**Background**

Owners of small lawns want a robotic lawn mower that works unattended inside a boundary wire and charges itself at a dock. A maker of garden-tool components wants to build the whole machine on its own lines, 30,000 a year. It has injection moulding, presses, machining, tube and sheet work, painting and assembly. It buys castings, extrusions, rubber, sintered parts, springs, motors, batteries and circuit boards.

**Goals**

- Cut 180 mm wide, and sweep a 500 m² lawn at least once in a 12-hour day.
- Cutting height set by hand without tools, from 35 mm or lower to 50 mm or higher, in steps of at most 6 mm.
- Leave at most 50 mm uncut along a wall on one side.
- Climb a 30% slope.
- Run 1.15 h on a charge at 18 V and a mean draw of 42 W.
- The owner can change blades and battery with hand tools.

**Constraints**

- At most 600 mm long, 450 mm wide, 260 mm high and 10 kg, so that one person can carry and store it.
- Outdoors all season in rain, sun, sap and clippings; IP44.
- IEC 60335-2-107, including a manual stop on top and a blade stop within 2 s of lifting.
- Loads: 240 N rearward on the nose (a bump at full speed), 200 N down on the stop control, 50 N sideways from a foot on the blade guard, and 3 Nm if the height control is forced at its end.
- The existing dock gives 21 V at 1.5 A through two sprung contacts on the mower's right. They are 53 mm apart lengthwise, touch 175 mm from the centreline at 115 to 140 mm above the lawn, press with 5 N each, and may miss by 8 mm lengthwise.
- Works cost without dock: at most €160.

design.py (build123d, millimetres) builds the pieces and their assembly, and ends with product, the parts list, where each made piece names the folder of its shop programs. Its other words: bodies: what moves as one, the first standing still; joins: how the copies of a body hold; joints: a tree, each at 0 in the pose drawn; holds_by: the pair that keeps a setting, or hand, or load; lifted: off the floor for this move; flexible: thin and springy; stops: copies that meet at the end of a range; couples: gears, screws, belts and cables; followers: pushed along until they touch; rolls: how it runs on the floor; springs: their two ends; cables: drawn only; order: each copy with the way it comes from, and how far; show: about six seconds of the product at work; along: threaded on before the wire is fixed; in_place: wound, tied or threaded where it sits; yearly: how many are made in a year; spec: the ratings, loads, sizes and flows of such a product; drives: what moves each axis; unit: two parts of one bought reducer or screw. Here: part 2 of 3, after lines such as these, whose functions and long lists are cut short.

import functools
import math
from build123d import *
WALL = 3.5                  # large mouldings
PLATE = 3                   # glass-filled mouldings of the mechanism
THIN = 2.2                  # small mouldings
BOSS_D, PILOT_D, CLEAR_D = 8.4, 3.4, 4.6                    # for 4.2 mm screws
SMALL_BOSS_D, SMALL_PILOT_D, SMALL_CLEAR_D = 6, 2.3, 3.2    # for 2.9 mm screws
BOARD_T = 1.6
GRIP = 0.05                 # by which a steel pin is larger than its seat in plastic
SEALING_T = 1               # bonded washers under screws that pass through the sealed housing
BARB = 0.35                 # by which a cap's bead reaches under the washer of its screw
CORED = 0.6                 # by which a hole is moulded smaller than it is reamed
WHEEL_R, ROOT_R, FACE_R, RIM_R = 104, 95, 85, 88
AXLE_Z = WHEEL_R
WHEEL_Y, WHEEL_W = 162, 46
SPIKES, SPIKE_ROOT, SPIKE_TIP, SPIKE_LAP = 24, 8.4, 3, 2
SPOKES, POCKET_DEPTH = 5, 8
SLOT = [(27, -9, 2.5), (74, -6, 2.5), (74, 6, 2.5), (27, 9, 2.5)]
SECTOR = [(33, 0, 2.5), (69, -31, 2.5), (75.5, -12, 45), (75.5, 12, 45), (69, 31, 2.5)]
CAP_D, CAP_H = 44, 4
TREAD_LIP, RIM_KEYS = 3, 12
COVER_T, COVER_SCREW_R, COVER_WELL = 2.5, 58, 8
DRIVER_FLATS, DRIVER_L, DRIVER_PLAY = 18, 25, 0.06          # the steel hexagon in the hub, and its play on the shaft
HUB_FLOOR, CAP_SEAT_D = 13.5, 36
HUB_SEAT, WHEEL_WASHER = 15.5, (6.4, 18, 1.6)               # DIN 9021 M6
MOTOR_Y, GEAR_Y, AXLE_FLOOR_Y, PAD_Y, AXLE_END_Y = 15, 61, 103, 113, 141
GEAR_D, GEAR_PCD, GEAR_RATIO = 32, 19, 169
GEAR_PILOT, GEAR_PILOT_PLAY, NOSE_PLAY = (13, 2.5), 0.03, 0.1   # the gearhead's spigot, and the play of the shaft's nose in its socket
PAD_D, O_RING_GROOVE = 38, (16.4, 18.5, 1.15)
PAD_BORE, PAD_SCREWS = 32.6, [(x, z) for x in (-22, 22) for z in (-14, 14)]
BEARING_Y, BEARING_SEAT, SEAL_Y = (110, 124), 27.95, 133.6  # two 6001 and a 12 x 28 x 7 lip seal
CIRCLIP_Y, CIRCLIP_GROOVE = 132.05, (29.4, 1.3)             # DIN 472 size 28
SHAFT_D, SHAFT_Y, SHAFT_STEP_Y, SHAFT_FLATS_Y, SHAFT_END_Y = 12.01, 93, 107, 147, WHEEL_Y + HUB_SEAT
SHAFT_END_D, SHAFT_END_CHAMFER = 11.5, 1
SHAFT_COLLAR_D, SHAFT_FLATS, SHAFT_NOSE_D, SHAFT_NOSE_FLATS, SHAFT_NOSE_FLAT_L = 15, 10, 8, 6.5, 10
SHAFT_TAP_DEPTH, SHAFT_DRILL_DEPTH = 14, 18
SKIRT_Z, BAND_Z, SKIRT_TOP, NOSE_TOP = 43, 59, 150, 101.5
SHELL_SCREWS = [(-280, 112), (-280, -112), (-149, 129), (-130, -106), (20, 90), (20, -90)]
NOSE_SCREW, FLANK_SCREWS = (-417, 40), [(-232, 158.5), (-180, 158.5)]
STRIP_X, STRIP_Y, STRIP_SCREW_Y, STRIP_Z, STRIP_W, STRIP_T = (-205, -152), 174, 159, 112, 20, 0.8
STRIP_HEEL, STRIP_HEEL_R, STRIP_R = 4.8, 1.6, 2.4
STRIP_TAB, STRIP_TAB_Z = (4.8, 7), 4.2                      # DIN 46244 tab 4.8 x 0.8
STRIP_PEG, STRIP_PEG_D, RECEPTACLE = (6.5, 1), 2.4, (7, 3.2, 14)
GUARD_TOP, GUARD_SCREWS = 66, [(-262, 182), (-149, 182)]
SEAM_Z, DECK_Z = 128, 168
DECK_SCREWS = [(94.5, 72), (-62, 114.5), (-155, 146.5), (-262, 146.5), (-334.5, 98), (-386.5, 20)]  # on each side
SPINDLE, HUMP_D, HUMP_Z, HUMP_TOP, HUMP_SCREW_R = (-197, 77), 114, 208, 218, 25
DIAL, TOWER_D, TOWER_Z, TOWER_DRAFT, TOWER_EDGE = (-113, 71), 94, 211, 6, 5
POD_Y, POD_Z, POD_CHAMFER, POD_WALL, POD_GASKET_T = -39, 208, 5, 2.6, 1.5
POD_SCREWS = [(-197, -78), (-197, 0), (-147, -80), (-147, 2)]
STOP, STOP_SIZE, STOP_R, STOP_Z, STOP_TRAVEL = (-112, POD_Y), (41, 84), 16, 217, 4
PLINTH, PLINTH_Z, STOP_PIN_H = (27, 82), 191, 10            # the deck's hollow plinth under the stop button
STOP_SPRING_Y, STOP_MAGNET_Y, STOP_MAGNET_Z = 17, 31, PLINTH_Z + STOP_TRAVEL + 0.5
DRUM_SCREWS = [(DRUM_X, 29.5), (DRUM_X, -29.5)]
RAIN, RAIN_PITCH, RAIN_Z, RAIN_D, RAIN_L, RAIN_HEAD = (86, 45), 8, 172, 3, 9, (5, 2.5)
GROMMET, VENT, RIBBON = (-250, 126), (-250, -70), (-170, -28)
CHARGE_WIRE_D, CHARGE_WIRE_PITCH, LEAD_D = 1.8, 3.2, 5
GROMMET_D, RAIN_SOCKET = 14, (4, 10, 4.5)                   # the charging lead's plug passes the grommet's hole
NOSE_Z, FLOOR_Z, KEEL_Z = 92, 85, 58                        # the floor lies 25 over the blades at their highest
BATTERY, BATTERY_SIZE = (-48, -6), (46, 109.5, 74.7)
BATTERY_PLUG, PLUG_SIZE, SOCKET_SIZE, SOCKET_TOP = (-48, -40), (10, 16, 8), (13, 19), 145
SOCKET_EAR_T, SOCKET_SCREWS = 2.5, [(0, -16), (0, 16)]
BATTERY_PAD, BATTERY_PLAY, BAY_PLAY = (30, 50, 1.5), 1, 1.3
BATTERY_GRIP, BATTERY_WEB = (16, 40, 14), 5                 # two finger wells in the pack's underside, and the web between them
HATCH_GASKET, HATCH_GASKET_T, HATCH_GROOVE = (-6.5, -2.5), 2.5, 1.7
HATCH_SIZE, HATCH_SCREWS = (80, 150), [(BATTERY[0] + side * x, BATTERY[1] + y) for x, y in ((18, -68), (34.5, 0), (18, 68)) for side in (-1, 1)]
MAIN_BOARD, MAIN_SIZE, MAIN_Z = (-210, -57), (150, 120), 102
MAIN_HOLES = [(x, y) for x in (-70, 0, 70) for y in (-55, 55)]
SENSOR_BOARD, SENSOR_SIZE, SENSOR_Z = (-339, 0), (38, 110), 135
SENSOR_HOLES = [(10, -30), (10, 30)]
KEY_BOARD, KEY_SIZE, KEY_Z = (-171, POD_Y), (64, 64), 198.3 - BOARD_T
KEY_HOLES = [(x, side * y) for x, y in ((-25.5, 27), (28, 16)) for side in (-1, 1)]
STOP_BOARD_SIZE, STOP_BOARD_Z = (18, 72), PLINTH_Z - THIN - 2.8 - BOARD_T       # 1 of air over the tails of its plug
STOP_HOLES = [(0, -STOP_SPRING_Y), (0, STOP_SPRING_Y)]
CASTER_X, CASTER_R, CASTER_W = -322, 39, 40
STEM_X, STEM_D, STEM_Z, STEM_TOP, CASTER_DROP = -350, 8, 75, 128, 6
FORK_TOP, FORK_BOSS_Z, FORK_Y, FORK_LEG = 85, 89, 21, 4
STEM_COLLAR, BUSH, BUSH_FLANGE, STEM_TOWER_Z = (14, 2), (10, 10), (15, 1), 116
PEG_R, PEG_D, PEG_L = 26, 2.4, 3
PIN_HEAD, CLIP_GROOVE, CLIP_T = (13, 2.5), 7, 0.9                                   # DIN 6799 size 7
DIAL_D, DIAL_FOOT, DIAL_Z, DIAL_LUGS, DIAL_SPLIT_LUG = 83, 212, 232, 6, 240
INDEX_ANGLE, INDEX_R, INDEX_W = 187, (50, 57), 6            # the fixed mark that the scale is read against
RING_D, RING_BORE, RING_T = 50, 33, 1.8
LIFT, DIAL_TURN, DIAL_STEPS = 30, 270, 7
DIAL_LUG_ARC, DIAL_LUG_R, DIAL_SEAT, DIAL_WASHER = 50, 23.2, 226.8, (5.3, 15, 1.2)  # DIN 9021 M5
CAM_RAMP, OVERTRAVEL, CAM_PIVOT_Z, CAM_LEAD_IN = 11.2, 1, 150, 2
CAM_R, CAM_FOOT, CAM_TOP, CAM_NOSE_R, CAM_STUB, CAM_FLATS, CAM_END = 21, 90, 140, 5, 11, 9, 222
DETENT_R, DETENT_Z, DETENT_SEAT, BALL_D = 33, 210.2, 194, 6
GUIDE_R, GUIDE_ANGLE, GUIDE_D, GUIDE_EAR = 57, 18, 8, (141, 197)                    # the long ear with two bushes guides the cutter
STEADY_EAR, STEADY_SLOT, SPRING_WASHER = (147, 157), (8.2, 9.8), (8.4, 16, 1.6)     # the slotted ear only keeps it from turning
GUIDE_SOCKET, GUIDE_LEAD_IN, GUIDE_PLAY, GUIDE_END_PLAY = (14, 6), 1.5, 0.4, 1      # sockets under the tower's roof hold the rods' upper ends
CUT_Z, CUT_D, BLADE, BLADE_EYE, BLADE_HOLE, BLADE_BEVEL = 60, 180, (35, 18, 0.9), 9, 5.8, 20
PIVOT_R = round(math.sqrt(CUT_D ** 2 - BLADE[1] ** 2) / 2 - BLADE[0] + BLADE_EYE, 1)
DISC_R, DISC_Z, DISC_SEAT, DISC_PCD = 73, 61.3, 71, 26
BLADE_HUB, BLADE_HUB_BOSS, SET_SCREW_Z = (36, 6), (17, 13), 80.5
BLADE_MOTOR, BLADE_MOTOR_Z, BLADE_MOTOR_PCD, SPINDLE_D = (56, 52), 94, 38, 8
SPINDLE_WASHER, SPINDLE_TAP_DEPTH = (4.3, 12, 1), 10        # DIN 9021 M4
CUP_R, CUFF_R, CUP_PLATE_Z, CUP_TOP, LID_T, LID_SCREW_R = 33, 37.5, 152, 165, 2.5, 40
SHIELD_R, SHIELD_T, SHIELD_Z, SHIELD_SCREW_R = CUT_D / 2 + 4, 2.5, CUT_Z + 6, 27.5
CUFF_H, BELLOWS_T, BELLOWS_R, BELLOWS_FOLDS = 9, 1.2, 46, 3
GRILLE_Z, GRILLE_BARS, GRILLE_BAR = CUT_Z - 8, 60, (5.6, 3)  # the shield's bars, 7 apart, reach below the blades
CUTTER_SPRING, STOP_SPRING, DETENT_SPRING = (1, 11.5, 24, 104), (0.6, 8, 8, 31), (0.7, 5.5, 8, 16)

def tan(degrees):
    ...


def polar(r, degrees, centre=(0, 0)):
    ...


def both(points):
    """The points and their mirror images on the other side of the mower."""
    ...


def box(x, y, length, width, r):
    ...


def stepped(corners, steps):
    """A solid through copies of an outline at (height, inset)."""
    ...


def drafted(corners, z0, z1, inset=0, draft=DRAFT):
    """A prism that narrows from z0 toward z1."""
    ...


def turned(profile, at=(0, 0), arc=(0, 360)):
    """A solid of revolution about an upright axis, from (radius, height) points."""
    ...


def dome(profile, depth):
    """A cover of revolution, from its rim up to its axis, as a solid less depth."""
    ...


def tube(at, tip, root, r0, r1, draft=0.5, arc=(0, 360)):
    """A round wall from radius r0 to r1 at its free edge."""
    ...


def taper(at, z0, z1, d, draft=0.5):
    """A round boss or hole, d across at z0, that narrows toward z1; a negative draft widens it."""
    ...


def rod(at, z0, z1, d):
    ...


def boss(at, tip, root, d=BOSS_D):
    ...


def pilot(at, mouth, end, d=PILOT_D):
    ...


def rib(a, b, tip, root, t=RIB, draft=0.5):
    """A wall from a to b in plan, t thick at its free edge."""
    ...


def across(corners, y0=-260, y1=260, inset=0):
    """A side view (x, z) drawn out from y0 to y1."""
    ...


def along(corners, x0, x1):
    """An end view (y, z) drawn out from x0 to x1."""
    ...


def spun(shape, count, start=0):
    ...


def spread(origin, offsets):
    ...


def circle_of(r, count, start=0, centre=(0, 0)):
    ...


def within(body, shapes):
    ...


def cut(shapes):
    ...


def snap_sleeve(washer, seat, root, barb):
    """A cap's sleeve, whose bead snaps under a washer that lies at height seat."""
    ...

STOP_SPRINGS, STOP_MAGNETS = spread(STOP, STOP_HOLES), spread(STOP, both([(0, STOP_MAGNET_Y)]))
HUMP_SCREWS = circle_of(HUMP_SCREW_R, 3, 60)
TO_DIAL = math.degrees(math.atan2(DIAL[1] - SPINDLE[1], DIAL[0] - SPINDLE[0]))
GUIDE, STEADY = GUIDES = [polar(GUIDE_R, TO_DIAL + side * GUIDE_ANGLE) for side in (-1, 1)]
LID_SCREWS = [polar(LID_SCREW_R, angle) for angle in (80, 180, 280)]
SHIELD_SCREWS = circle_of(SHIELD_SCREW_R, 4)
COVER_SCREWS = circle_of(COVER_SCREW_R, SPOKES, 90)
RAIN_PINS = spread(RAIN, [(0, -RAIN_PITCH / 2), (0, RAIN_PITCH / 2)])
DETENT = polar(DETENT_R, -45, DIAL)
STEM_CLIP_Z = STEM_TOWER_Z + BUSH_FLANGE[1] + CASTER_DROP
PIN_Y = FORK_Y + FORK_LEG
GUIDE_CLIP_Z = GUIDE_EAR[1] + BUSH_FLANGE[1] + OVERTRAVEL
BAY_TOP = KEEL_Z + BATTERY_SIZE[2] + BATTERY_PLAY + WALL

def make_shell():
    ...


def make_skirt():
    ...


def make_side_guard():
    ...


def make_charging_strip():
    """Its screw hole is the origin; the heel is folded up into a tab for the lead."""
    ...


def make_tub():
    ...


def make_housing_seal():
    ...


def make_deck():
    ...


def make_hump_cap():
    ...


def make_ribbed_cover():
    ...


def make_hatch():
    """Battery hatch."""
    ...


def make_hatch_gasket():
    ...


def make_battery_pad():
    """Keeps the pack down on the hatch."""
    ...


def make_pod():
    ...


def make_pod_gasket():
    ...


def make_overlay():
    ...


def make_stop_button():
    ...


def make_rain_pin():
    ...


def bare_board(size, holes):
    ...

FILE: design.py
def make_main_board():
    return bare_board(MAIN_SIZE, MAIN_HOLES)


def make_sensor_board():
    return bare_board(SENSOR_SIZE, SENSOR_HOLES)


def make_display_board():
    return bare_board(KEY_SIZE, KEY_HOLES)


def make_stop_board():
    return bare_board(STOP_BOARD_SIZE, STOP_HOLES)


# ---------------------------------------------------------------- drive wheels and their axles, drawn along z

def pockets(depth):
    """The slots and sectors between the paired spokes, grown by depth."""
    sunk = lambda corners: drafted(corners, WHEEL_W / 2 - 1 * bool(depth), WHEEL_W / 2 - POCKET_DEPTH - depth, -depth, 8)
    return spun(sunk(SLOT), SPOKES, -90) + spun(sunk(SECTOR), SPOKES, 90)


def rim_keys():
    side = WHEEL_W / 2
    return spun(drafted(box(RIM_R, 0, 2.6, 3, 0.6), COVER_T - side, side - TREAD_LIP - 2, draft=0.5), RIM_KEYS)


DRIVER_Z = (SHAFT_FLATS_Y - WHEEL_Y, SHAFT_FLATS_Y - WHEEL_Y + DRIVER_L)


def hexagon(flats):
    return [(*at, 1) for at in circle_of(flats / math.sqrt(3), 6)]


def driver_bore(z0, z1):
    return rod((0, 0), z0, z1, SHAFT_END_D + DRIVER_PLAY) & drafted(box(0, 0, 20, SHAFT_FLATS + DRIVER_PLAY, 1), z0, z1, draft=0)


def make_wheel_driver():
    """Moulded into the hub: it takes the torque from the shaft's flats, steel on steel, and passes it on through six wide faces."""
    with BuildPart() as driver:
        add(drafted(hexagon(DRIVER_FLATS), *DRIVER_Z, draft=0))
        cut(driver_bore(*DRIVER_Z))
    return driver.part


def make_wheel():
    side, (hub_foot, hub_top) = WHEEL_W / 2, DRIVER_Z
    back, floor = COVER_T - side, side - POCKET_DEPTH - 1
    with BuildPart() as wheel:
        add(turned([(0, side), (FACE_R, side), (FACE_R, side - TREAD_LIP), (RIM_R - 0.4, side - TREAD_LIP), (RIM_R, back), (FACE_R - 0.2, back),
                    (FACE_R - 0.7, side - 6), (FACE_R - 2.9, side - 5.5), (FACE_R - 3, side - WALL), (0, side - WALL)]))
        add(rim_keys())
        add(pockets(2.6))
        add([boss((0, 0), hub_top, side - 1, CAP_SEAT_D + 5), drafted(hexagon(DRIVER_FLATS), hub_foot, hub_top + 1, -PLATE, -0.6)])
        inside = turned([(0, -side), (FACE_R + 2, -side), (FACE_R + 2, side - 5), (FACE_R - 2, side - 4), (FACE_R - 2, side), (0, side)])
        add(within(inside, spun(rib((DRIVER_FLATS / 2 + 2, 0), (FACE_R + 1, 0), back + COVER_WELL + 1, side - 1), SPOKES, 90)))
        add([boss(at, back + COVER_WELL, floor) for at in COVER_SCREWS])
        cut([*pockets(0), taper((0, 0), side, HUB_FLOOR, CAP_SEAT_D)])
        add(boss((0, 0), HUB_SEAT, HUB_FLOOR - 1, 16))
        cut([rod((0, 0), hub_top, HUB_SEAT, SHAFT_END_D + 0.2), drafted(hexagon(DRIVER_FLATS), hub_foot, hub_top, draft=0)])     # the washer clamps the shaft's end, not the plastic
        cut([pilot(at, back + COVER_WELL, floor - 1.5) for at in COVER_SCREWS])
    return wheel.part


def make_tread():
    side = WHEEL_W / 2
    section = [(ROOT_R - 1.5, -SPIKE_ROOT / 2 - 0.4), (WHEEL_R, -SPIKE_TIP / 2, 0.8), (WHEEL_R, SPIKE_TIP / 2, 0.8), (ROOT_R - 1.5, SPIKE_ROOT / 2 + 0.4)]
    spike = stepped(section, [(-SPIKE_LAP, 0.06), (0, 0), (side, 0.25)])
    with BuildPart() as tread:
        add(turned([(FACE_R, side), (ROOT_R - 0.3, side), (ROOT_R, 0), (ROOT_R - 0.3, -side), (FACE_R, -side), (FACE_R, COVER_T - side), (RIM_R, COVER_T - side),
                    (RIM_R - 0.4, side - TREAD_LIP), (FACE_R, side - TREAD_LIP)]))
        add(spun(spike, SPIKES, 180 / SPIKES) + spun(spike.mirror(Plane.XY), SPIKES))
        cut(rim_keys())
    return tread.part


def make_wheel_cover():
    face = -WHEEL_W / 2
    seat = face + COVER_T + COVER_WELL
    with BuildPart() as cover:
        add(turned([(19, face), (FACE_R - 0.2, face), (FACE_R - 0.3, face + COVER_T), (FACE_R - 1.2, face + COVER_T), (FACE_R - 1.3, face + 7), (FACE_R - 3.1, face + 7),
                    (FACE_R - 3.2, face + COVER_T), (19.1, face + COVER_T)]))
        add([boss(at, seat, face + 1, 14) for at in COVER_SCREWS])
        cut([taper(at, face, seat - COVER_T, 9.6) for at in COVER_SCREWS] + [rod(at, face, seat, CLEAR_D) for at in COVER_SCREWS])
    return cover.part


def make_wheel_cap(barb=BARB + 0.1):
    face, r = WHEEL_W / 2, CAP_SEAT_D / 2 - 0.15
    with BuildPart() as cap:
        add(turned([(0, face + CAP_H), (CAP_D / 2 - 0.3, face + CAP_H, 2), (CAP_D / 2, face), (r, face), (r - 0.05, face - 5), (r - 0.5, face - 6), (r - 1.8, face - 6),
                    (r - 2, face + CAP_H - THIN), (0, face + CAP_H - THIN)]))
        add(snap_sleeve(WHEEL_WASHER, HUB_SEAT, face + CAP_H - 1, barb))
    return cap.part


def make_housing_blank():
    """The axle housing as moulded."""
    spigot, flange, cored = PAD_BORE / 2, PAD_Y + 3.5, (BEARING_SEAT - CORED) / 2
    with BuildPart() as housing:
        add([taper((0, 0), PAD_Y + 1, AXLE_FLOOR_Y, 2 * spigot, 1), drafted(box(0, 0, 55, 40.6, 6), PAD_Y, flange), taper((0, 0), AXLE_END_Y, flange - 1, 34.5, -1)])
        add(spun(rib((16, 0), (26, 0), AXLE_END_Y - 8, flange - 1, 2.2), 2))
        cut(turned([(0, AXLE_FLOOR_Y), ((GEAR_PILOT[0] - CORED) / 2 - 0.05, AXLE_FLOOR_Y), ((GEAR_PILOT[0] - CORED) / 2, AXLE_FLOOR_Y + PLATE), (12.5, AXLE_FLOOR_Y + PLATE), (12.6, BEARING_Y[0]), (cored - 0.3, BEARING_Y[0]),
                    (cored, AXLE_END_Y), (0, AXLE_END_Y)]))
        cut(tube((0, 0), PAD_Y + O_RING_GROOVE[2], PAD_Y, *O_RING_GROOVE[:2], 3))
        cut([rod(at, PAD_Y, flange, CLEAR_D) for at in PAD_SCREWS] + [rod(at, AXLE_FLOOR_Y, AXLE_FLOOR_Y + PLATE, 3.4) for at in circle_of(GEAR_PCD / 2, 4, 45)])
    return housing.part


def make_axle_housing():
    """Bolts to the tub's side and carries gearmotor, bearings, circlip and seal."""
    r, groove, width = BEARING_SEAT / 2, CIRCLIP_GROOVE[0] / 2, CIRCLIP_GROOVE[1]
    with BuildPart() as housing:
        add(make_housing_blank())
        cut(turned([(0, BEARING_Y[0]), (r, BEARING_Y[0]), (r, CIRCLIP_Y), (groove, CIRCLIP_Y), (groove, CIRCLIP_Y + width), (r, CIRCLIP_Y + width), (r, AXLE_END_Y - 0.5),
                    (r + 0.5, AXLE_END_Y), (0, AXLE_END_Y)]))
        cut(rod((0, 0), AXLE_FLOOR_Y, AXLE_FLOOR_Y + PLATE, GEAR_PILOT[0]))                     # centres the gearhead on the bearings
    return housing.part


def shaft_profile(steps, chamfer=0.5):
    """(radius, z) along a shaft of (diameter, from, to) steps, with its outside corners broken."""
    points = []
    for k, (d, z0, z1) in enumerate(steps):
        before, after = steps[k - 1][0] if k else 0, steps[k + 1][0] if k + 1 < len(steps) else 0
        c0, c1 = (min(chamfer, (d - other) / 2) * (other < d and other != CLIP_GROOVE) for other in (before, after))
        points += [(d / 2 - c0, z0)] * bool(c0) + [(d / 2, z0 + c0), (d / 2, z1 - c1)] + [(d / 2 - c1, z1)] * bool(c1)
    return list(dict.fromkeys((round(r, 4), round(z, 4)) for r, z in [(0, steps[0][1]), *points, (0, steps[-1][2])]))


WHEEL_SHAFT = [(SHAFT_NOSE_D, SHAFT_Y, SHAFT_STEP_Y), (SHAFT_D, SHAFT_STEP_Y, BEARING_Y[0] + 8), (SHAFT_COLLAR_D, BEARING_Y[0] + 8, BEARING_Y[1]), 
               (SHAFT_D, BEARING_Y[1], SHAFT_FLATS_Y), (SHAFT_END_D, SHAFT_FLATS_Y, SHAFT_END_Y)]


def make_wheel_shaft():
    with BuildPart() as shaft:
        add(turned(shaft_profile(WHEEL_SHAFT)))
        r, c = SHAFT_END_D / 2, SHAFT_END_CHAMFER
        cut(turned([(r - c, SHAFT_END_Y), (r + 1, SHAFT_END_Y - c - 1), (r + 1, SHAFT_END_Y)]))                              # leads the flats into the wheel
        for z0, z1, flats in ((SHAFT_FLATS_Y, SHAFT_END_Y, SHAFT_FLATS), (SHAFT_Y, SHAFT_Y + SHAFT_NOSE_FLAT_L, SHAFT_NOSE_FLATS)):
            with Locations(*[(0, side * (flats / 2 + 2), (z0 + z1) / 2) for side in (1, -1)]):
                Box(SHAFT_D, 4, z1 - z0, mode=Mode.SUBTRACT)
        tap, drill = SHAFT_END_Y - SHAFT_TAP_DEPTH, SHAFT_END_Y - SHAFT_DRILL_DEPTH
        cut(turned([(0, SHAFT_END_Y), (3, SHAFT_END_Y), (3, tap), (2.5, tap), (2.5, drill), (0, drill - 2.5 * tan(20))]))    # M6
    return shaft.part


# ---------------------------------------------------------------- caster, drawn about its stem

def make_caster_half():
    side, bore = CASTER_W / 2, STEM_D / 2 + 0.15
    with BuildPart() as half:
        add(turned([(CASTER_R, 0), (CASTER_R - 2, side - 2, 14), (14, side - 1), (13.5, side - 2.5), (8, side - 2.5), (7.5, side + 0.5), (bore, side + 0.5), (bore + 0.2, 0),
                    (7, 0), (7.2, side - 5), (15.5, side - 5), (16, side - 3.7), (CASTER_R - 4.5, side - 4.5, 11.5), (CASTER_R - 2.6, 0)]))
        add(within(turned([(6, 2), (CASTER_R - 1.3, 2), (CASTER_R - 3.3, side - 3.3, 12.5), (6, side - 3.6)]), spun(rib((5, 0), (CASTER_R, 0), 2.5, side, 1.4), 6)))
        pegs, sockets = circle_of(PEG_R, 2, 60), circle_of(PEG_R, 2, 120)                       # they locate the halves for welding
        add([taper(at, 0, side - 3.2, PEG_D + 2, -1) for at in pegs + sockets] + [taper(at, 0, -PEG_L, PEG_D, 1) for at in pegs])
        cut([taper(at, 0, side - 6, PEG_D + 0.1) for at in sockets])
    return half.part


def make_fork_blank():
    """The fork with the stem's seat cored, and without its axle holes, which a side core forms."""
    trail, crown = CASTER_X - STEM_X, FORK_TOP - 4
    side = [(-12, FORK_TOP), (trail + 12, FORK_TOP), (trail + 9, 30, 8), (trail - 9, 30, 8), (-11.8, crown - 3)]
    end = [(-PIN_Y - 0.5, FORK_TOP), (PIN_Y + 0.5, FORK_TOP), (PIN_Y - 0.1, 29), (FORK_Y + 0.1, 29), (FORK_Y - 0.4, crown, 2), (0.4 - FORK_Y, crown, 2), (-FORK_Y - 0.1, 29), (0.1 - PIN_Y, 29)]
    with BuildPart() as fork:
        add(across(side) & along(end, -20, 60))
        add([boss((0, 0), FORK_BOSS_Z, FORK_TOP - 1, 15), boss((0, 0), STEM_Z, crown + 1, 15)])
        cut(taper((0, 0), STEM_Z, FORK_BOSS_Z, STEM_D - CORED))
    return fork.part


def fork_bore(length):
    return Pos(CASTER_X - STEM_X, 0, CASTER_R) * Rot(-90, 0, 0) * rod((0, 0), -PIN_Y - 3, length, STEM_D + 0.1)


def make_fork():
    with BuildPart() as fork:
        add(make_fork_blank())
        cut([fork_bore(PIN_Y + 3), rod((0, 0), STEM_Z, FORK_BOSS_Z, STEM_D - GRIP)])
    return fork.part


def grooved(d, z0, clip, z1):
    return [(d, z0, clip), (CLIP_GROOVE, clip, clip + CLIP_T + 0.05), (d, clip + CLIP_T + 0.05, z1)]


STEM = [(STEM_D, STEM_Z, FORK_BOSS_Z), (STEM_COLLAR[0], FORK_BOSS_Z, FORK_BOSS_Z + STEM_COLLAR[1]), *grooved(STEM_D, FORK_BOSS_Z + STEM_COLLAR[1], STEM_CLIP_Z, STEM_TOP)]
CASTER_PIN = [(PIN_HEAD[0], -PIN_Y - 0.1 - PIN_HEAD[1], -PIN_Y - 0.1), *grooved(STEM_D, -PIN_Y - 0.1, PIN_Y + 0.2, PIN_Y + 4)]
GUIDE_ROD = grooved(GUIDE_D, FLOOR_Z + WALL, GUIDE_CLIP_Z, TOWER_Z - WALL - GUIDE_END_PLAY)


def plain_shaft(steps):
    with BuildPart() as shaft:
        add(turned(shaft_profile(steps)))
    return shaft.part


def make_stem():
    return plain_shaft(STEM)


def make_caster_pin():
    return plain_shaft(CASTER_PIN)


def make_guide_rod():
    return plain_shaft(GUIDE_ROD)


# ---------------------------------------------------------------- cutting height, drawn about the dial's axis

def dial_body(depth):
    r = DIAL_D / 2
    core = dome([(r, DIAL_FOOT), (r - 0.3, DIAL_FOOT + 7), (r - 3, DIAL_FOOT + 9), (30, DIAL_FOOT + 11, 3), (27, DIAL_Z), (0, DIAL_Z)], depth)
    crown = dome([(r - 0.2, DIAL_FOOT), (r - 0.8, DIAL_Z - 5.5), (27.5, DIAL_Z - 0.3), (0, DIAL_Z - 0.3)], depth)
    lug = lambda width: drafted([(20, -width / 2 - 2), (46, -width / 2), (46, width / 2), (20, width / 2 + 2)], DIAL_FOOT + 3, DIAL_Z + 1, depth, 4)
    return core.fuse(*within(crown, [Rot(0, 0, DIAL_SPLIT_LUG + 360 * k / DIAL_LUGS) * lug(9) for k in range(1, DIAL_LUGS)]),
                     *within(crown, [Rot(0, 0, DIAL_SPLIT_LUG) * rib((26, y), (46, y), DIAL_Z + 1, DIAL_FOOT + 3, 3, 2) for y in (-4.5, 4.5) if not depth]))


def cam_stub(play, foot):
    """The cam's upper end with its two flats, grown by play."""
    return taper((0, 0), CAM_END, foot, CAM_STUB - 0.5 + 2 * play, -0.5) & drafted(box(0, 0, 20, CAM_FLATS + 2 * play, 1), CAM_END, foot, draft=-0.5)

def make_dial():
    well, apex = CAM_END + 2.8, DETENT_Z + BALL_D / 2 / math.sin(math.radians(60))
    notch = along([(0, apex), (-4 * tan(60), apex - 4), (4 * tan(60), apex - 4)], DETENT_R - 3, DETENT_R + 3)
    lug = [polar(DIAL_LUG_R - 1.3, 0), polar(DIAL_LUG_R + 1.3, 0), (*polar(DIAL_LUG_R + 3.8, -DIAL_LUG_ARC / 2), 20), polar(DIAL_LUG_R + 1.3, -DIAL_LUG_ARC),
           polar(DIAL_LUG_R - 1.3, -DIAL_LUG_ARC), (*polar(DIAL_LUG_R + 1, -DIAL_LUG_ARC / 2), 18)]                         # meets the deck's end stop
    with BuildPart() as dial:
        add(dial_body(0))
        cut(dial_body(THIN))
        add([taper((0, 0), well - 2.5, DIAL_Z - 1, RING_BORE - 1.5, -1.5), boss((0, 0), TOWER_Z + 0.3, well - 1, CAM_STUB + 5)])
        add(within(dial_body(1), [tube((0, 0), DIAL_FOOT, DIAL_Z, DETENT_R - 1.2, DETENT_R + 1.2, 1), drafted(lug, DIAL_FOOT, DIAL_Z, draft=-0.5)]))
        cut([Rot(0, 0, -45 + DIAL_TURN * k / (DIAL_STEPS - 1)) * notch for k in range(DIAL_STEPS)])
        cut(taper((0, 0), DIAL_Z, well, RING_BORE - 5.5, 1))
        add(boss((0, 0), DIAL_SEAT, well - 1, 10))
        cut([rod((0, 0), CAM_END, DIAL_SEAT, CLEAR_D), cam_stub(0.08, TOWER_Z)])
    return dial.part


def make_scale_ring():
    """Turns with the dial: each click brings a tick to the mark on the hump cap, and the longer the tick, the higher the cut."""
    with BuildPart() as ring:
        add(turned([(RING_BORE / 2 + 0.1, DIAL_Z), (RING_D / 2, DIAL_Z), (RING_D / 2 - 0.1, DIAL_Z + 1), (RING_D / 2 - 1, DIAL_Z + RING_T), (RING_BORE / 2 + 0.2, DIAL_Z + RING_T)]))
        tick = lambda length: drafted(box(RING_D / 2 - 1.5 - length / 2, 0, length, 1, 0.4), DIAL_Z + RING_T - 0.3, DIAL_Z + RING_T, draft=-10)
        cut([Rot(0, 0, INDEX_ANGLE + DIAL_TURN * k / (DIAL_STEPS - 1)) * tick(6 - 0.7 * k) for k in range(DIAL_STEPS)])
    return ring.part


def make_dial_cap(barb=BARB + 0.07):
    r, plug = RING_BORE / 2, RING_BORE / 2 - 2.9
    with BuildPart() as cap:
        add(turned([(0, DIAL_Z + RING_T), (r - 0.1, DIAL_Z + RING_T), (r, DIAL_Z), (plug, DIAL_Z), (plug - 0.07, DIAL_Z - 4), (plug - 0.4, DIAL_Z - 5), (plug - 1.5, DIAL_Z - 5), (plug - 1.6, DIAL_Z), (0, DIAL_Z)]))
        add(snap_sleeve(DIAL_WASHER, DIAL_SEAT, DIAL_Z + 1, barb))
    return cap.part


def make_height_cam():
    """A drum of ramps with a level landing at each click of the dial, so that the motor cup's nose can't turn it back."""
    shoulder, base = TOWER_Z - WALL - 5.3, CAM_FOOT + PLATE
    rise, pitch, first = LIFT / (DIAL_STEPS - 1), DIAL_TURN / (DIAL_STEPS - 1), 180 + TO_DIAL
    ramp = along([(-CAM_RAMP / 2, 0), (CAM_RAMP / 2, -rise), (30, -rise), (30, LIFT), (-CAM_RAMP / 2, LIFT)], 5, 30)
    with BuildPart() as cam:
        add(tube((0, 0), CAM_TOP, base - 1, CAM_R - 1.4, CAM_R + 1.4, arc=(first - 12, first + DIAL_TURN + 12)))
        cut([Pos(0, 0, CAM_TOP - rise * k) * Rot(0, 0, first + pitch * (k + 0.5)) * ramp for k in range(DIAL_STEPS - 1)])
        cut([Rot(0, 0, angle) * drafted(box(CAM_R, 0, 10, 1.2, 0.4), base - 2, CAM_TOP + 1, draft=-0.6) for angle in (first - 12, first + DIAL_TURN + 12)])
        add(turned([(10, CAM_FOOT), (CAM_R + 3, CAM_FOOT), (CAM_R + 2.9, base), (12.8, base), (10.8, shoulder), (CAM_STUB / 2, shoulder), (CAM_STUB / 2 - 0.09, TOWER_Z + 0.3),
                    (0, TOWER_Z + 0.3), (0, CAM_END - 14), (2.7, CAM_END - 14), (2.8, shoulder - 2.8), (8.1, shoulder - 2.8)]))
        add(cam_stub(0, TOWER_Z) & taper((0, 0), CAM_END, TOWER_Z, CAM_FLATS - 1, -35))           # with a lead-in
        cut(pilot((0, 0), CAM_END, CAM_END - 12))
    return cam.part


# ---------------------------------------------------------------- cutter, drawn about the spindle

def make_cup_blank():
    """The motor cup with the seat of its bushes cored."""
    plate, floor, cuff = CUP_PLATE_Z + PLATE, BLADE_MOTOR_Z - PLATE, CUP_PLATE_Z - CUFF_H
    reach = math.dist(SPINDLE, DIAL) - CAM_R
    nose, centre = polar(reach, TO_DIAL), CAM_TOP + CAM_NOSE_R
    with BuildPart() as cup:
        add(turned([(CUP_R - 0.6, FLOOR_Z), (CUP_R, cuff - 4), (CUFF_R - 0.1, cuff - 1), (CUFF_R, CUP_PLATE_Z), (LID_SCREW_R + 4, CUP_PLATE_Z), (LID_SCREW_R + 3.9, plate), (CUFF_R, plate),
                    (CUFF_R - 0.1, CUP_TOP), (CUFF_R - 2.8, CUP_TOP), (CUFF_R - 3, cuff + 0.5), (CUP_R - 2.8, cuff - 2.5), (CUP_R - 3.4, BLADE_MOTOR_Z), (7.6, BLADE_MOTOR_Z), (7.5, floor),
                    (9, floor), (9, FLOOR_Z), (11.4, FLOOR_Z), (11.5, floor), (CUP_R - 3.1, floor), (CUP_R - 3, FLOOR_Z)]))
        x, y = polar(GUIDE_R, GUIDE_ANGLE)
        bracket = [drafted([(33, -23), (x, -y - 4), (reach, -3), (reach, 3), (x, y + 4), (33, 23), (40, 0)], CUP_PLATE_Z, plate)]
        for angle, end, top in ((-GUIDE_ANGLE, GUIDE_R - 6, CUP_TOP + 16), (GUIDE_ANGLE, GUIDE_R - 6.3, STEADY_EAR[1] - 0.5), (0, reach - 3.6, plate + 0.5)):     # ribs to the ears and the nose
            slope = across([(CUFF_R - 3, plate - 2), (end + 1, plate - 2), (end + 1, top), (end - 1.5, top), (CUFF_R + 2, CUP_TOP - 1), (CUFF_R - 3, CUP_TOP - 1)], -5, 5)
            bracket.append(Rot(0, 0, angle) * (rib((CUFF_R - 1.5, 0), (end, 0), max(top, CUP_TOP) + 1, plate - 1, 2.2) & slope))
        add([Rot(0, 0, TO_DIAL) * shape for shape in bracket])
        add([turned([(0, z0), (7.7 - (CUP_PLATE_Z - z0) * tan(0.6), z0), (7.7, CUP_PLATE_Z), (7.7 - (z1 - CUP_PLATE_Z) * tan(0.6), z1), (0, z1)], at)
             for at, (z0, z1) in ((GUIDE, GUIDE_EAR), (STEADY, STEADY_EAR))])
        cut(taper(GUIDE, GUIDE_EAR[1], GUIDE_EAR[0], BUSH[0] - CORED / 2))
        cut(Pos(*STEADY) * Rot(0, 0, TO_DIAL) * drafted(box(0, 0, *STEADY_SLOT, GUIDE_D / 2), *STEADY_EAR[::-1], draft=-0.5))
        add(turned([(0, centre - CAM_NOSE_R), (CAM_NOSE_R, centre - CAM_NOSE_R, CAM_NOSE_R - 0.05), (CAM_NOSE_R + 0.2, CUP_PLATE_Z), (CAM_NOSE_R + 0.1, plate + 1), (0, plate + 1)], nose))
        cut(taper(nose, plate + 1, centre - 1.5, 5.4, 1))
        add([boss(at, CUP_TOP, plate - 1, SMALL_BOSS_D + 1.6) for at in LID_SCREWS] + [boss(at, FLOOR_Z, floor + 1, SMALL_BOSS_D + 1.6) for at in SHIELD_SCREWS])
        cut([pilot(at, FLOOR_Z, floor + 1.6, SMALL_PILOT_D) for at in SHIELD_SCREWS])
        cut([pilot(at, CUP_TOP, plate, SMALL_PILOT_D) for at in LID_SCREWS] + [rod(at, floor, BLADE_MOTOR_Z, 4.5) for at in circle_of(BLADE_MOTOR_PCD / 2, 4, 45)])
    return cup.part


def make_motor_cup():
    with BuildPart() as cup:
        add(make_cup_blank())
        cut(rod(GUIDE, *GUIDE_EAR, BUSH[0]))
    return cup.part


def make_shield():
    """A dish under the motor cup that keeps clippings off the tub. Its grille rings the blades and rises and falls with them."""
    hole, brim, wall, edge = BLADE_HUB[0] / 2 + 2, FLOOR_Z - 3.5, SHIELD_R + SHIELD_T, SHIELD_R + GRILLE_BAR[0] + 0.4
    with BuildPart() as shield:
        add(turned([(hole, FLOOR_Z), (CUP_R - 2, FLOOR_Z), (CUP_R + 2, FLOOR_Z - 2.5), (wall - 0.7, brim, 4), (wall - 0.3, SHIELD_Z + SHIELD_T), (edge - 0.1, SHIELD_Z + SHIELD_T), (edge, SHIELD_Z),
                    (SHIELD_R - 0.2, SHIELD_Z), (SHIELD_R - 0.7, brim - SHIELD_T, 1.5), (CUP_R + 1.3, FLOOR_Z - 2.5 - SHIELD_T), (CUP_R - 2.5, FLOOR_Z - SHIELD_T), (hole + 0.1, FLOOR_Z - SHIELD_T)]))
        add(spun(drafted(box(SHIELD_R + GRILLE_BAR[0] / 2, 0, *GRILLE_BAR, 1), SHIELD_Z, GRILLE_Z, draft=0.6), GRILLE_BARS))
        cut([rod(at, FLOOR_Z - SHIELD_T, FLOOR_Z, SMALL_CLEAR_D) for at in SHIELD_SCREWS])
        cut(taper((DECK_SCREWS[2][0] - SPINDLE[0], DECK_SCREWS[2][1] - SPINDLE[1]), FLOOR_Z, SHIELD_Z, 8.6))      # lets the driver at a screw of the deck
    return shield.part


LEAD_HOLE, LID_WINDOW = polar(25, 240), polar(8, 180)


def make_cup_lid():
    """Its window lets the motor's heat out and its plug through; the slot then holds the lead."""
    top = CUP_TOP + LID_T
    with BuildPart() as lid:
        add([taper((0, 0), CUP_TOP, top, 2 * CUFF_R, 2), *(taper(at, CUP_TOP, top, 9, 2) for at in LID_SCREWS)])
        cut([rod(LID_WINDOW, CUP_TOP, top, 28), rod(LEAD_HOLE, CUP_TOP, top, LEAD_D + 0.6), rib(LID_WINDOW, LEAD_HOLE, CUP_TOP, top, LEAD_D - 0.4)])
        cut([rod(at, CUP_TOP, top, SMALL_CLEAR_D) for at in LID_SCREWS])
    return lid.part


def bellows_line(r):
    """The inside of the bellows, moved out by r."""
    z0, z1 = FLOOR_Z + WALL + CUFF_H + 1, CUP_PLATE_Z - CUFF_H - 1
    folds = [((BELLOWS_R - BELLOWS_T if k % 2 else CUFF_R) + r * (1.4 if k % 2 else 1), z0 + (z1 - z0) * k / (2 * BELLOWS_FOLDS)) for k in range(2 * BELLOWS_FOLDS + 1)]
    return [(CUFF_R + r, FLOOR_Z + WALL), *folds, (CUFF_R + r, CUP_PLATE_Z)]


def make_bellows():
    with BuildPart() as bellows:
        add(turned(bellows_line(0) + bellows_line(BELLOWS_T)[::-1]))
    return bellows.part


BLADE_HUB_STEPS = [(BLADE_HUB[0], DISC_SEAT, DISC_SEAT + BLADE_HUB[1]), (BLADE_HUB_BOSS[0], DISC_SEAT + BLADE_HUB[1], DISC_SEAT + BLADE_HUB_BOSS[1])]
DISC_SCREWS = circle_of(DISC_PCD / 2, 3, 60)


def make_blade_hub():
    with BuildPart() as hub:
        add(turned(shaft_profile(BLADE_HUB_STEPS)))
        with Locations((0, 0, DISC_SEAT + BLADE_HUB_BOSS[1])):
            Hole(SPINDLE_D / 2, BLADE_HUB_BOSS[1])
        with Locations(*[(*at, DISC_SEAT + BLADE_HUB[1]) for at in DISC_SCREWS]):
            Cylinder(2, BLADE_HUB[1], align=(Align.CENTER, Align.CENTER, Align.MAX), mode=Mode.SUBTRACT)        # M4
        with Locations(Pos(0, 0, SET_SCREW_Z) * Rot(0, 90, 0)):
            Cylinder(2, BLADE_HUB_BOSS[0], align=(Align.CENTER, Align.CENTER, Align.MIN), mode=Mode.SUBTRACT)   # M4
    return hub.part


def make_disc():
    seat, ring = DISC_SEAT - PLATE, DISC_Z + PLATE
    with BuildPart() as disc:
        add(turned([(SPINDLE_D / 2 + 0.05, seat), (21, seat, 6), (38, DISC_Z, 9), (DISC_R, DISC_Z), (DISC_R - 0.2, DISC_SEAT), (DISC_R - 2.4, DISC_SEAT), (DISC_R - 2.6, ring),
                    (38.6, ring, 6), (21.6, DISC_SEAT, 9), (SPINDLE_D / 2 + 0.05, DISC_SEAT)]))
        add([boss(at, DISC_SEAT - 0.5, ring - 1, 11) for at in circle_of(PIVOT_R, 3)])
        add(spun(rib((26, 0), (DISC_R - 1.5, 0), DISC_SEAT - 1, DISC_Z + 1) & turned([(24, DISC_SEAT), (24, seat), (38.3, DISC_Z + 1.5), (DISC_R, DISC_Z + 1.5), (DISC_R, DISC_SEAT)]), 6))
        cut([rod(at, DISC_Z, DISC_Z + 7.2, 5) for at in circle_of(PIVOT_R, 3)] + [rod(at, seat, DISC_SEAT, 4.5) for at in DISC_SCREWS])
    return disc.part


def make_blade():
    (length, width, t), land = BLADE, 0.02
    bevel = (t - land) / tan(BLADE_BEVEL)
    with BuildPart() as blade:
        with BuildSketch(Plane.YZ.offset(-BLADE_EYE)):
            Polygon((-width / 2, 0), (width / 2, 0), (width / 2, land), (width / 2 - bevel, t), (bevel - width / 2, t), (-width / 2, land), align=None)
        extrude(amount=length)
        Hole(BLADE_HOLE / 2)
    return blade.part


# ---------------------------------------------------------------- bought parts

def revolved(profile, *less):
    with BuildPart() as part:
        add(turned(profile))
        if less:
            cut(list(less))
    return part.part


def sleeve(bore, d, z0, z1):
    return revolved([(bore / 2, z0), (d / 2, z0), (d / 2, z1), (bore / 2, z1)])


def hex_socket(flats, top, depth):
    return drafted(circle_of(flats / math.sqrt(3), 6), top - depth, top + 0.1, draft=0)


def make_tapping_screw(d, length):
    head, high = 1.9 * d, 0.83 * d
    cross = spun(drafted([c[:2] for c in box(0, 0, 0.95 * d, 0.22 * d, 0)], 0.4 * high, high, draft=0), 4)[:2]
    return revolved([(0, -length), (0.1 * d, -length), (d / 2, 0.8 * d - length), (d / 2, 0), (head / 2, 0), (head / 2, 0.58 * high), (0.33 * head, high), (0, high)], *cross)


def make_socket_screw(d, length, head, high, crown):
    return revolved([(0, -length), (0.4 * d, -length), (d / 2, 0.1 * d - length), (d / 2, 0), (head / 2, 0), (head / 2, high * (0.3 if crown < 0.7 else 0.9)), (crown * head / 2, high), (0, high)],
                    hex_socket(0.65 * d, high, 0.55 * high))


def make_set_screw():
    return revolved([(0, -5), (1.5, -5), (2, -4.5), (2, 0), (0, 0)], hex_socket(2, 0, 2.3))


def make_blade_screw():
    shoulder = DISC_Z - CUT_Z
    return revolved([(0, -6), (1.6, -6), (2, -5.6), (2, 0), (2.75, 0), (2.75, shoulder), (4.75, shoulder), (4.75, shoulder + 1), (3, shoulder + 2.4), (0, shoulder + 2.4)], hex_socket(2.5, shoulder + 2.4, 1.8))


def make_e_clip():
    return revolved([(CLIP_GROOVE / 2, 0), (7, 0), (7, CLIP_T), (CLIP_GROOVE / 2, CLIP_T)], drafted([(0, -3), (8, -4.2), (8, 4.2), (0, 3)], -1, 1, draft=0))


def make_bush():
    (d, length), (flange_d, flange_t), bore = BUSH, BUSH_FLANGE, STEM_D / 2 + 0.05
    with BuildPart() as bush:
        add(turned([(bore + 0.4, -flange_t), (flange_d / 2, -flange_t), (flange_d / 2 - 0.05, 0), (d / 2 + 0.02, 0), (d / 2 + 0.02, length - 1), (d / 2 - 0.4, length), (bore, length), (bore, 0.4 - flange_t)]))
    return bush.part


def make_circlip():
    r = CIRCLIP_GROOVE[0] / 2
    return revolved([(r - 2.9, 0), (r, 0), (r, 1.2), (r - 2.9, 1.2)], drafted([(0, -2), (r + 1, -4), (r + 1, 4), (0, 2)], -1, 2, draft=0))


def make_o_ring(bore, cord):
    with BuildPart() as ring:
        Torus((bore + cord) / 2, cord / 2)
    return ring.part


def make_ball():
    with BuildPart() as ball:
        Sphere(BALL_D / 2)
    return ball.part


def make_spring(spring, length):
    wire, d = spring[:2]
    return sleeve(d - 2 * wire, d, 0, length)


def make_lip_seal(shaft, d, width):
    return revolved([(shaft / 2, 0), (shaft / 2 + 1.2, 0), (shaft / 2 + 2, width - 1.5), (d / 2 - 1.5, width - 1.5), (d / 2 - 1.5, 0), (d / 2, 0), (d / 2, width), (shaft / 2 + 1, width), (shaft / 2, 1.5)])


def make_drive_motor():
    return revolved([(0, MOTOR_Y), (GEAR_D / 2 - 1, MOTOR_Y), (GEAR_D / 2, MOTOR_Y + 1), (GEAR_D / 2, GEAR_Y), (2.05, GEAR_Y), (2.05, GEAR_Y - 5), (8.5, GEAR_Y - 5), (8.5, MOTOR_Y + 9),
                     (2.05, MOTOR_Y + 9), (2.05, MOTOR_Y + 3), (0, MOTOR_Y + 3)])


def make_drive_rotor():
    """With the sun wheel on its shaft."""
    return revolved([(0, MOTOR_Y + 3.1), (2, MOTOR_Y + 3.1), (2, MOTOR_Y + 9.1), (8, MOTOR_Y + 9.1), (8, GEAR_Y - 5.1), (2, GEAR_Y - 5.1), (2, GEAR_Y + 1), (3.5, GEAR_Y + 1), (3.5, GEAR_Y + 8), (0, GEAR_Y + 8)])


GEAR_HOLES = circle_of(GEAR_PCD / 2, 4, 45)


def make_gearhead():
    face, r, end = AXLE_FLOOR_Y, (GEAR_PILOT[0] - GEAR_PILOT_PLAY) / 2, AXLE_FLOOR_Y + GEAR_PILOT[1]
    return revolved([(4, GEAR_Y), (GEAR_D / 2, GEAR_Y), (GEAR_D / 2, face), (r, face), (r, end - 0.4), (r - 0.4, end), (5.55, end), (5.55, face - 8), (13, face - 8), (13, GEAR_Y + 3), (4, GEAR_Y + 3)],
                    *(rod(at, face - 6.5, face, 3) for at in GEAR_HOLES))


def make_planet_carrier():
    face = AXLE_FLOOR_Y
    socket = rod((0, 0), SHAFT_Y - 0.5, face, SHAFT_NOSE_D + NOSE_PLAY) & drafted(box(0, 0, 12, SHAFT_NOSE_FLATS + NOSE_PLAY, 1), SHAFT_Y - 1, face, draft=0)
    lead_in = taper((0, 0), face, face - 2, SHAFT_NOSE_D + 1.6, 45)
    return revolved([(0, GEAR_Y + 8.5), (4, GEAR_Y + 8.5), (4, GEAR_Y + 3.1), (12.5, GEAR_Y + 3.1), (12.5, face - 8.1), (5.5, face - 8.1), (5.5, face - 0.3), (0, face - 0.3)], socket, lead_in)


BLADE_MOTOR_HOLES = circle_of(BLADE_MOTOR_PCD / 2, 4, 45)


def make_blade_motor():
    (d, length), face, bore = BLADE_MOTOR, BLADE_MOTOR_Z, SPINDLE_D / 2 + 0.02
    return revolved([(bore, face - 2), (7.45, face - 2), (7.45, face), (d / 2, face), (d / 2, face + length - 2), (d / 2 - 2, face + length), (0, face + length), (0, face + length - 2),
                     (bore, face + length - 2), (bore, face + length - 10), (14.5, face + length - 10), (14.5, face + 9), (bore, face + 9)], *(rod(at, face, face + 7, 4) for at in BLADE_MOTOR_HOLES))


def make_blade_rotor():
    length, face, r, end = BLADE_MOTOR[1], BLADE_MOTOR_Z, SPINDLE_D / 2 - 0.01, DISC_SEAT - PLATE
    flat = drafted(box(r + 1.5, 0, 4, 8, 0.4), end - 1, FLOOR_Z - 1, draft=0)
    return revolved([(0, end), (r - 0.5, end), (r, end + 0.5), (r, face + 9.1), (14, face + 9.1), (14, face + length - 10.1), (r, face + length - 10.1), (r, face + length - 2.1), (0, face + length - 2.1)],
                    flat, rod((0, 0), end, end + SPINDLE_TAP_DEPTH, 4))


def make_battery():
    length, width, height = BATTERY_SIZE
    with BuildPart() as battery:
        with BuildSketch():
            RectangleRounded(length, width, 6)
        extrude(amount=height)
        with Locations((BATTERY_PLUG[0] - BATTERY[0], BATTERY_PLUG[1] - BATTERY[1], height + PLUG_SIZE[2] / 2)):
            Box(*PLUG_SIZE)
        cut([drafted(box(side * (BATTERY_WEB + BATTERY_GRIP[0]) / 2, 0, *BATTERY_GRIP[:2], 5), 0, BATTERY_GRIP[2]) for side in (1, -1)])
    return battery.part


def make_battery_socket():
    ears = box(0, 0, SOCKET_SIZE[0], 2 * SOCKET_SCREWS[1][1] + 8, 4)
    with BuildPart() as socket:
        add([drafted(box(0, 0, *SOCKET_SIZE, 2), BAY_TOP - WALL, SOCKET_TOP - 1, draft=0), drafted(ears, SOCKET_TOP - SOCKET_EAR_T, SOCKET_TOP, draft=0)])
        cut(drafted(box(0, 0, *PLUG_SIZE[:2], 0.1), BAY_TOP - WALL, KEEL_Z + BATTERY_SIZE[2] + PLUG_SIZE[2] + BATTERY_PLAY, -0.3, 0))
        cut([rod(at, BAY_TOP, SOCKET_TOP, SMALL_CLEAR_D) for at in SOCKET_SCREWS])
    return socket.part


def make_plug(d, head, wires=()):
    """A grommet or vent for a hole of diameter d in the deck, whose top is z = 0."""
    r = d / 2 + 0.15
    return revolved([(0, -WALL - 2), (d / 2, -WALL - 2), (d / 2 + 0.7, -WALL), (r, -WALL), (r, 0), (head / 2, 0), (head / 2 - 0.7, 2), (0, 2)],
                    *(rod((x, 0), -WALL - 2, 2, CHARGE_WIRE_D) for x in wires))


def make_receptacle():
    """Pushed onto a strip's tab, whose root is the origin."""
    (width, length), (wide, thick, high) = STRIP_TAB, RECEPTACLE
    with BuildPart() as receptacle:
        add(drafted(box(0, 0, wide, thick, 1), 0, high, draft=0))
        with Locations((0, 0, length / 2)):
            Box(width, STRIP_T - 0.04, length + 1, mode=Mode.SUBTRACT)
    return receptacle.part


def make_rain_socket():
    """Crimped on its wire and pushed onto a rain pin, whose tip is the origin."""
    d, length, grip = RAIN_SOCKET
    return revolved([(0, grip - length), (d / 2 - 0.8, grip - length), (d / 2, -1), (d / 2, grip), (RAIN_D / 2, grip), (RAIN_D / 2, 0), (0, 0)])


def make_stem_cap():
    """Shuts the caster's tower off from the housing."""
    r, foot, top = BUSH[0] / 2 + 3.3, STEM_TOWER_Z - 8, STEM_TOP + 3.8
    return revolved([(r, foot), (r + 1.2, foot), (r + 1.2, top + 1.2, 2), (0, top + 1.2), (0, top), (r, top, 0.8)])


def make_washer(bore, d, t):
    return sleeve(bore, d, 0, t)


# ---------------------------------------------------------------- assembly

SIDES = (-1, 1)                                             # left, right
AXLES = [Pos(0, 0, AXLE_Z) * Rot(0, 0, 90 + 90 * side) * Rot(90, 0, 0) for side in SIDES]
WHEELS = [axle * Pos(0, 0, WHEEL_Y) for axle in AXLES]
CASTER_AXLE = Pos(CASTER_X, 0, CASTER_R) * Rot(-90, 0, 0)
UP = Rot(180, 0, 0)                                         # a screw that goes in from below
PIVOTS = circle_of(PIVOT_R, 3, 0, SPINDLE)
CUTTER_SPRING_Z, STOP_SPRING_L = (STEADY_EAR[1], GUIDE_CLIP_Z + 0.02 - SPRING_WASHER[2]), STOP_Z - 2 - PLINTH_Z
TABS = [(x, STRIP_SCREW_Y - STRIP_HEEL - STRIP_T / 2, SKIRT_TOP + STRIP_TAB_Z) for x in STRIP_X]
CHARGE_WIRES = (-CHARGE_WIRE_PITCH / 2, CHARGE_WIRE_PITCH / 2)
DETENT_SPRING_L = DETENT_Z - math.sqrt((BALL_D / 2) ** 2 - (DETENT_SPRING[1] / 2 - DETENT_SPRING[0]) ** 2) - DETENT_SEAT

if __name__ == "__main__":
    screw, small_screw = make_tapping_screw(4.2, 13), make_tapping_screw(2.9, 9.5)
    gear_screw, flange_screw, wheel_screw = make_socket_screw(3, 8, 5.5, 3, 0.9), make_socket_screw(4, 8, 7.6, 2.2, 0.42), make_socket_screw(6, 12, 10.5, 3.3, 0.42)
    wheel, tread, wheel_cover, wheel_cap = make_wheel(), make_tread(), make_wheel_cover(), make_wheel_cap()
    housing, shaft, motor, rotor, gearhead, carrier = make_axle_housing(), make_wheel_shaft(), make_drive_motor(), make_drive_rotor(), make_gearhead(), make_planet_carrier()
    inner_ring, outer_ring, axle_seal, axle_o_ring, washer = sleeve(12, 17.1, 0, 8), sleeve(17.2, 28, 0, 8), make_lip_seal(12, 28, 7), make_o_ring(33, 1.5), make_washer(*WHEEL_WASHER)
    sealing_washer, small_sealing_washer, motor_screw = make_washer(4.5, 9, SEALING_T), make_washer(3.2, 7, SEALING_T), make_socket_screw(4, 10, 7.6, 2.2, 0.42)
    strip, rain_pin, caster_half, bush, guide_rod, blade = make_charging_strip(), make_rain_pin(), make_caster_half(), make_bush(), make_guide_rod(), make_blade()
    e_clip, magnet, insert, blade_screw = make_e_clip(), revolved([(0, 0), (3, 0), (3, 3), (0, 3)]), sleeve(4, 5, -6, 0), make_blade_screw()
    tie, stop_spring = sleeve(2 * (CUFF_R + BELLOWS_T) - 0.5, 2 * (CUFF_R + BELLOWS_T) + 1.9, 0, 4.8), make_spring(STOP_SPRING, STOP_SPRING_L)
    driver, receptacle, rain_socket = make_wheel_driver(), make_receptacle(), make_rain_socket()
    circlip, spindle, dial, stem = make_circlip(), Pos(*SPINDLE), Pos(*DIAL), Pos(STEM_X, 0)
    assembly = Compound(children=[
        Location() * make_tub(),  # Tub-1
        Location() * make_deck(),  # Deck-1
        Location() * make_shell(),  # Shell-1
        Location() * make_skirt(),  # Skirt-1
        Location() * make_side_guard(),  # Side guard-1
        Location() * make_housing_seal(),  # Housing seal-1
        spindle * make_hump_cap(),  # Hump cap-1
        Location() * make_ribbed_cover(),  # Ribbed cover-1
        *[Pos(*at, SEAM_Z - WALL) * UP * screw for at in both(DECK_SCREWS)],  # Deck screw
        *[Pos(*at, DECK_Z - WALL) * UP * screw for at in SHELL_SCREWS],  # Shell screw
        *[Pos(*at, NOSE_TOP - WALL) * UP * screw for at in both([NOSE_SCREW])],  # Skirt screw
        *[Pos(*at, SKIRT_TOP - WALL) * UP * screw for at in both(FLANK_SCREWS)],  # Skirt screw
        *[Pos(*at, SKIRT_Z - WALL) * UP * screw for at in GUARD_SCREWS],  # Guard screw
        *[Pos(*at, DECK_Z - WALL) * UP * screw for at in DRUM_SCREWS],  # Cover screw
        *[spindle * Pos(*at, HUMP_Z - WALL) * UP * small_screw for at in HUMP_SCREWS],  # Cap screw
        *[Pos(*at, DECK_Z - WALL) * sealing_washer for at in SHELL_SCREWS + DRUM_SCREWS],  # Deck washer
        *[spindle * Pos(*at, HUMP_Z - WALL) * small_sealing_washer for at in HUMP_SCREWS],  # Cap washer
        *[Pos(x, STRIP_SCREW_Y, SKIRT_TOP) * strip for x in STRIP_X],  # Charging strip
        *[Pos(x, STRIP_SCREW_Y, SKIRT_TOP + STRIP_T) * small_screw for x in STRIP_X],  # Strip screw
        *[Pos(*at) * receptacle for at in TABS],  # Strip receptacle
        *[Pos(*at, RAIN_Z) * rain_pin for at in RAIN_PINS],  # Rain pin
        *[Pos(*at, RAIN_Z - RAIN_L) * rain_socket for at in RAIN_PINS],  # Rain socket
        Pos(*GROMMET, DECK_Z) * make_plug(GROMMET_D, GROMMET_D + 3, CHARGE_WIRES),  # Grommet-1
        Pos(*VENT, DECK_Z) * make_plug(6, 12),  # Vent-1

        Location() * make_pod(),  # Control pod-1
        Pos(0, 0, DECK_Z) * make_pod_gasket(),  # Pod gasket-1
        Pos(0, 0, POD_Z) * make_overlay(),  # Keypad overlay-1
        Pos(*KEY_BOARD, KEY_Z) * make_display_board(),  # Display board-1
        *[Pos(*at, KEY_Z) * UP * small_screw for at in spread(KEY_BOARD, KEY_HOLES)],  # Display screw
        *[Pos(*at, DECK_Z - WALL) * UP * screw for at in POD_SCREWS],  # Pod screw
        Location() * make_stop_button(),  # Stop button-1
        *[Pos(*at, STOP_MAGNET_Z) * magnet for at in STOP_MAGNETS],  # Stop magnet
        *[Pos(*at, PLINTH_Z) * stop_spring for at in STOP_SPRINGS],  # Stop spring
        Pos(*STOP, STOP_BOARD_Z) * make_stop_board(),  # Stop board-1
        *[Pos(*at, STOP_BOARD_Z) * UP * small_screw for at in STOP_SPRINGS],  # Stop board screw

        Pos(*MAIN_BOARD, MAIN_Z) * make_main_board(),  # Main board-1
        *[Pos(*at, MAIN_Z + BOARD_T) * small_screw for at in spread(MAIN_BOARD, MAIN_HOLES)],  # Board screw
        Pos(*SENSOR_BOARD, SENSOR_Z) * make_sensor_board(),  # Sensor board-1
        *[Pos(*at, SENSOR_Z + BOARD_T) * small_screw for at in spread(SENSOR_BOARD, SENSOR_HOLES)],  # Board screw
        Pos(*BATTERY, KEEL_Z) * make_battery(),  # Battery-1
        Pos(*BATTERY_PLUG) * make_battery_socket(),  # Battery socket-1
        *[Pos(*at, SOCKET_TOP) * small_screw for at in spread(BATTERY_PLUG, SOCKET_SCREWS)],  # Socket screw
        Pos(BATTERY[0], BATTERY[1] + 15, KEEL_Z + BATTERY_SIZE[2]) * make_battery_pad(),  # Battery pad-1
        Location() * make_hatch(),  # Battery hatch-1
        Pos(*BATTERY, KEEL_Z - HATCH_GROOVE) * make_hatch_gasket(),  # Hatch gasket-1
        *[Pos(*at, KEEL_Z - WALL) * UP * screw for at in HATCH_SCREWS],  # Hatch screw

        *[axle * housing for axle in AXLES],  # Axle housing
        *[axle * Pos(0, 0, PAD_Y + O_RING_GROOVE[2] / 2) * axle_o_ring for axle in AXLES],  # Axle O-ring
        *[axle * Pos(*at, PAD_Y + 3.5) * screw for axle in AXLES for at in PAD_SCREWS],  # Axle screw
        *[axle * motor for axle in AXLES],  # Drive motor
        *[axle * rotor for axle in AXLES],  # Drive rotor
        *[axle * gearhead for axle in AXLES],  # Gearhead
        *[axle * carrier for axle in AXLES],  # Planet carrier
        *[axle * Pos(*at, AXLE_FLOOR_Y + PLATE) * gear_screw for axle in AXLES for at in GEAR_HOLES],  # Gearhead screw
        *[axle * shaft for axle in AXLES],  # Wheel shaft
        *[axle * Pos(0, 0, y) * inner_ring for axle in AXLES for y in BEARING_Y],  # Bearing inner ring
        *[axle * Pos(0, 0, y) * outer_ring for axle in AXLES for y in BEARING_Y],  # Bearing outer ring
        *[axle * Pos(0, 0, CIRCLIP_Y + 0.05) * circlip for axle in AXLES],  # Circlip
        *[axle * Pos(0, 0, SEAL_Y) * axle_seal for axle in AXLES],  # Axle seal
        *[place * wheel for place in WHEELS],  # Wheel
        *[place * driver for place in WHEELS],  # Wheel driver
        *[place * tread for place in WHEELS],  # Tread
        *[place * wheel_cover for place in WHEELS],  # Wheel cover
        *[place * Pos(*at, COVER_WELL - WHEEL_W / 2) * UP * screw for place in WHEELS for at in COVER_SCREWS],  # Wheel cover screw
        *[place * Pos(0, 0, HUB_SEAT) * washer for place in WHEELS],  # Wheel washer
        *[place * Pos(0, 0, HUB_SEAT + WHEEL_WASHER[2]) * wheel_screw for place in WHEELS],  # Wheel screw
        *[place * wheel_cap for place in WHEELS],  # Wheel cap

        stem * Pos(0, 0, NOSE_Z) * bush,  # Caster bush-1
        stem * Pos(0, 0, STEM_TOWER_Z) * UP * bush,  # Caster bush-2
        stem * make_stem(),  # Caster stem-1
        stem * make_fork(),  # Caster fork-1
        CASTER_AXLE * caster_half,  # Caster wheel half-1
        CASTER_AXLE * UP * caster_half,  # Caster wheel half-2
        CASTER_AXLE * make_caster_pin(),  # Caster pin-1
        CASTER_AXLE * Pos(0, 0, PIN_Y + 0.22) * Rot(0, 0, -90) * e_clip,  # E-clip-1
        stem * Pos(0, 0, STEM_CLIP_Z + 0.02) * Rot(0, 0, 180) * e_clip,  # E-clip-2
        stem * Pos(0, 0, STEM_TOP) * magnet,  # Lift magnet-1
        stem * make_stem_cap(),  # Stem cap-1

        dial * make_height_cam(),  # Height cam-1
        dial * make_dial(),  # Dial-1
        dial * make_scale_ring(),  # Scale ring-1
        dial * make_dial_cap(),  # Dial cap-1
        dial * Pos(0, 0, DIAL_SEAT) * make_washer(*DIAL_WASHER),  # Dial washer-1
        dial * Pos(0, 0, DIAL_SEAT + DIAL_WASHER[2]) * make_tapping_screw(4.2, 16),  # Dial screw-1
        dial * Pos(0, 0, TOWER_Z - 1.7) * make_o_ring(CAM_STUB - 0.4, 2),  # Dial O-ring-1
        Pos(*DETENT, DETENT_Z) * make_ball(),  # Detent ball-1
        Pos(*DETENT, DETENT_SEAT) * make_spring(DETENT_SPRING, DETENT_SPRING_L),  # Detent spring-1
        *[spindle * Pos(*at) * guide_rod for at in GUIDES],  # Guide rod
        *[spindle * Pos(*at, GUIDE_CLIP_Z + 0.02) * Rot(0, 0, 180) * e_clip for at in GUIDES],  # E-clip

        spindle * make_motor_cup(),  # Motor cup-1
        spindle * Pos(*GUIDE, GUIDE_EAR[0]) * bush,  # Guide bush-1
        spindle * Pos(*GUIDE, GUIDE_EAR[1]) * UP * bush,  # Guide bush-2
        spindle * make_cup_lid(),  # Cup lid-1
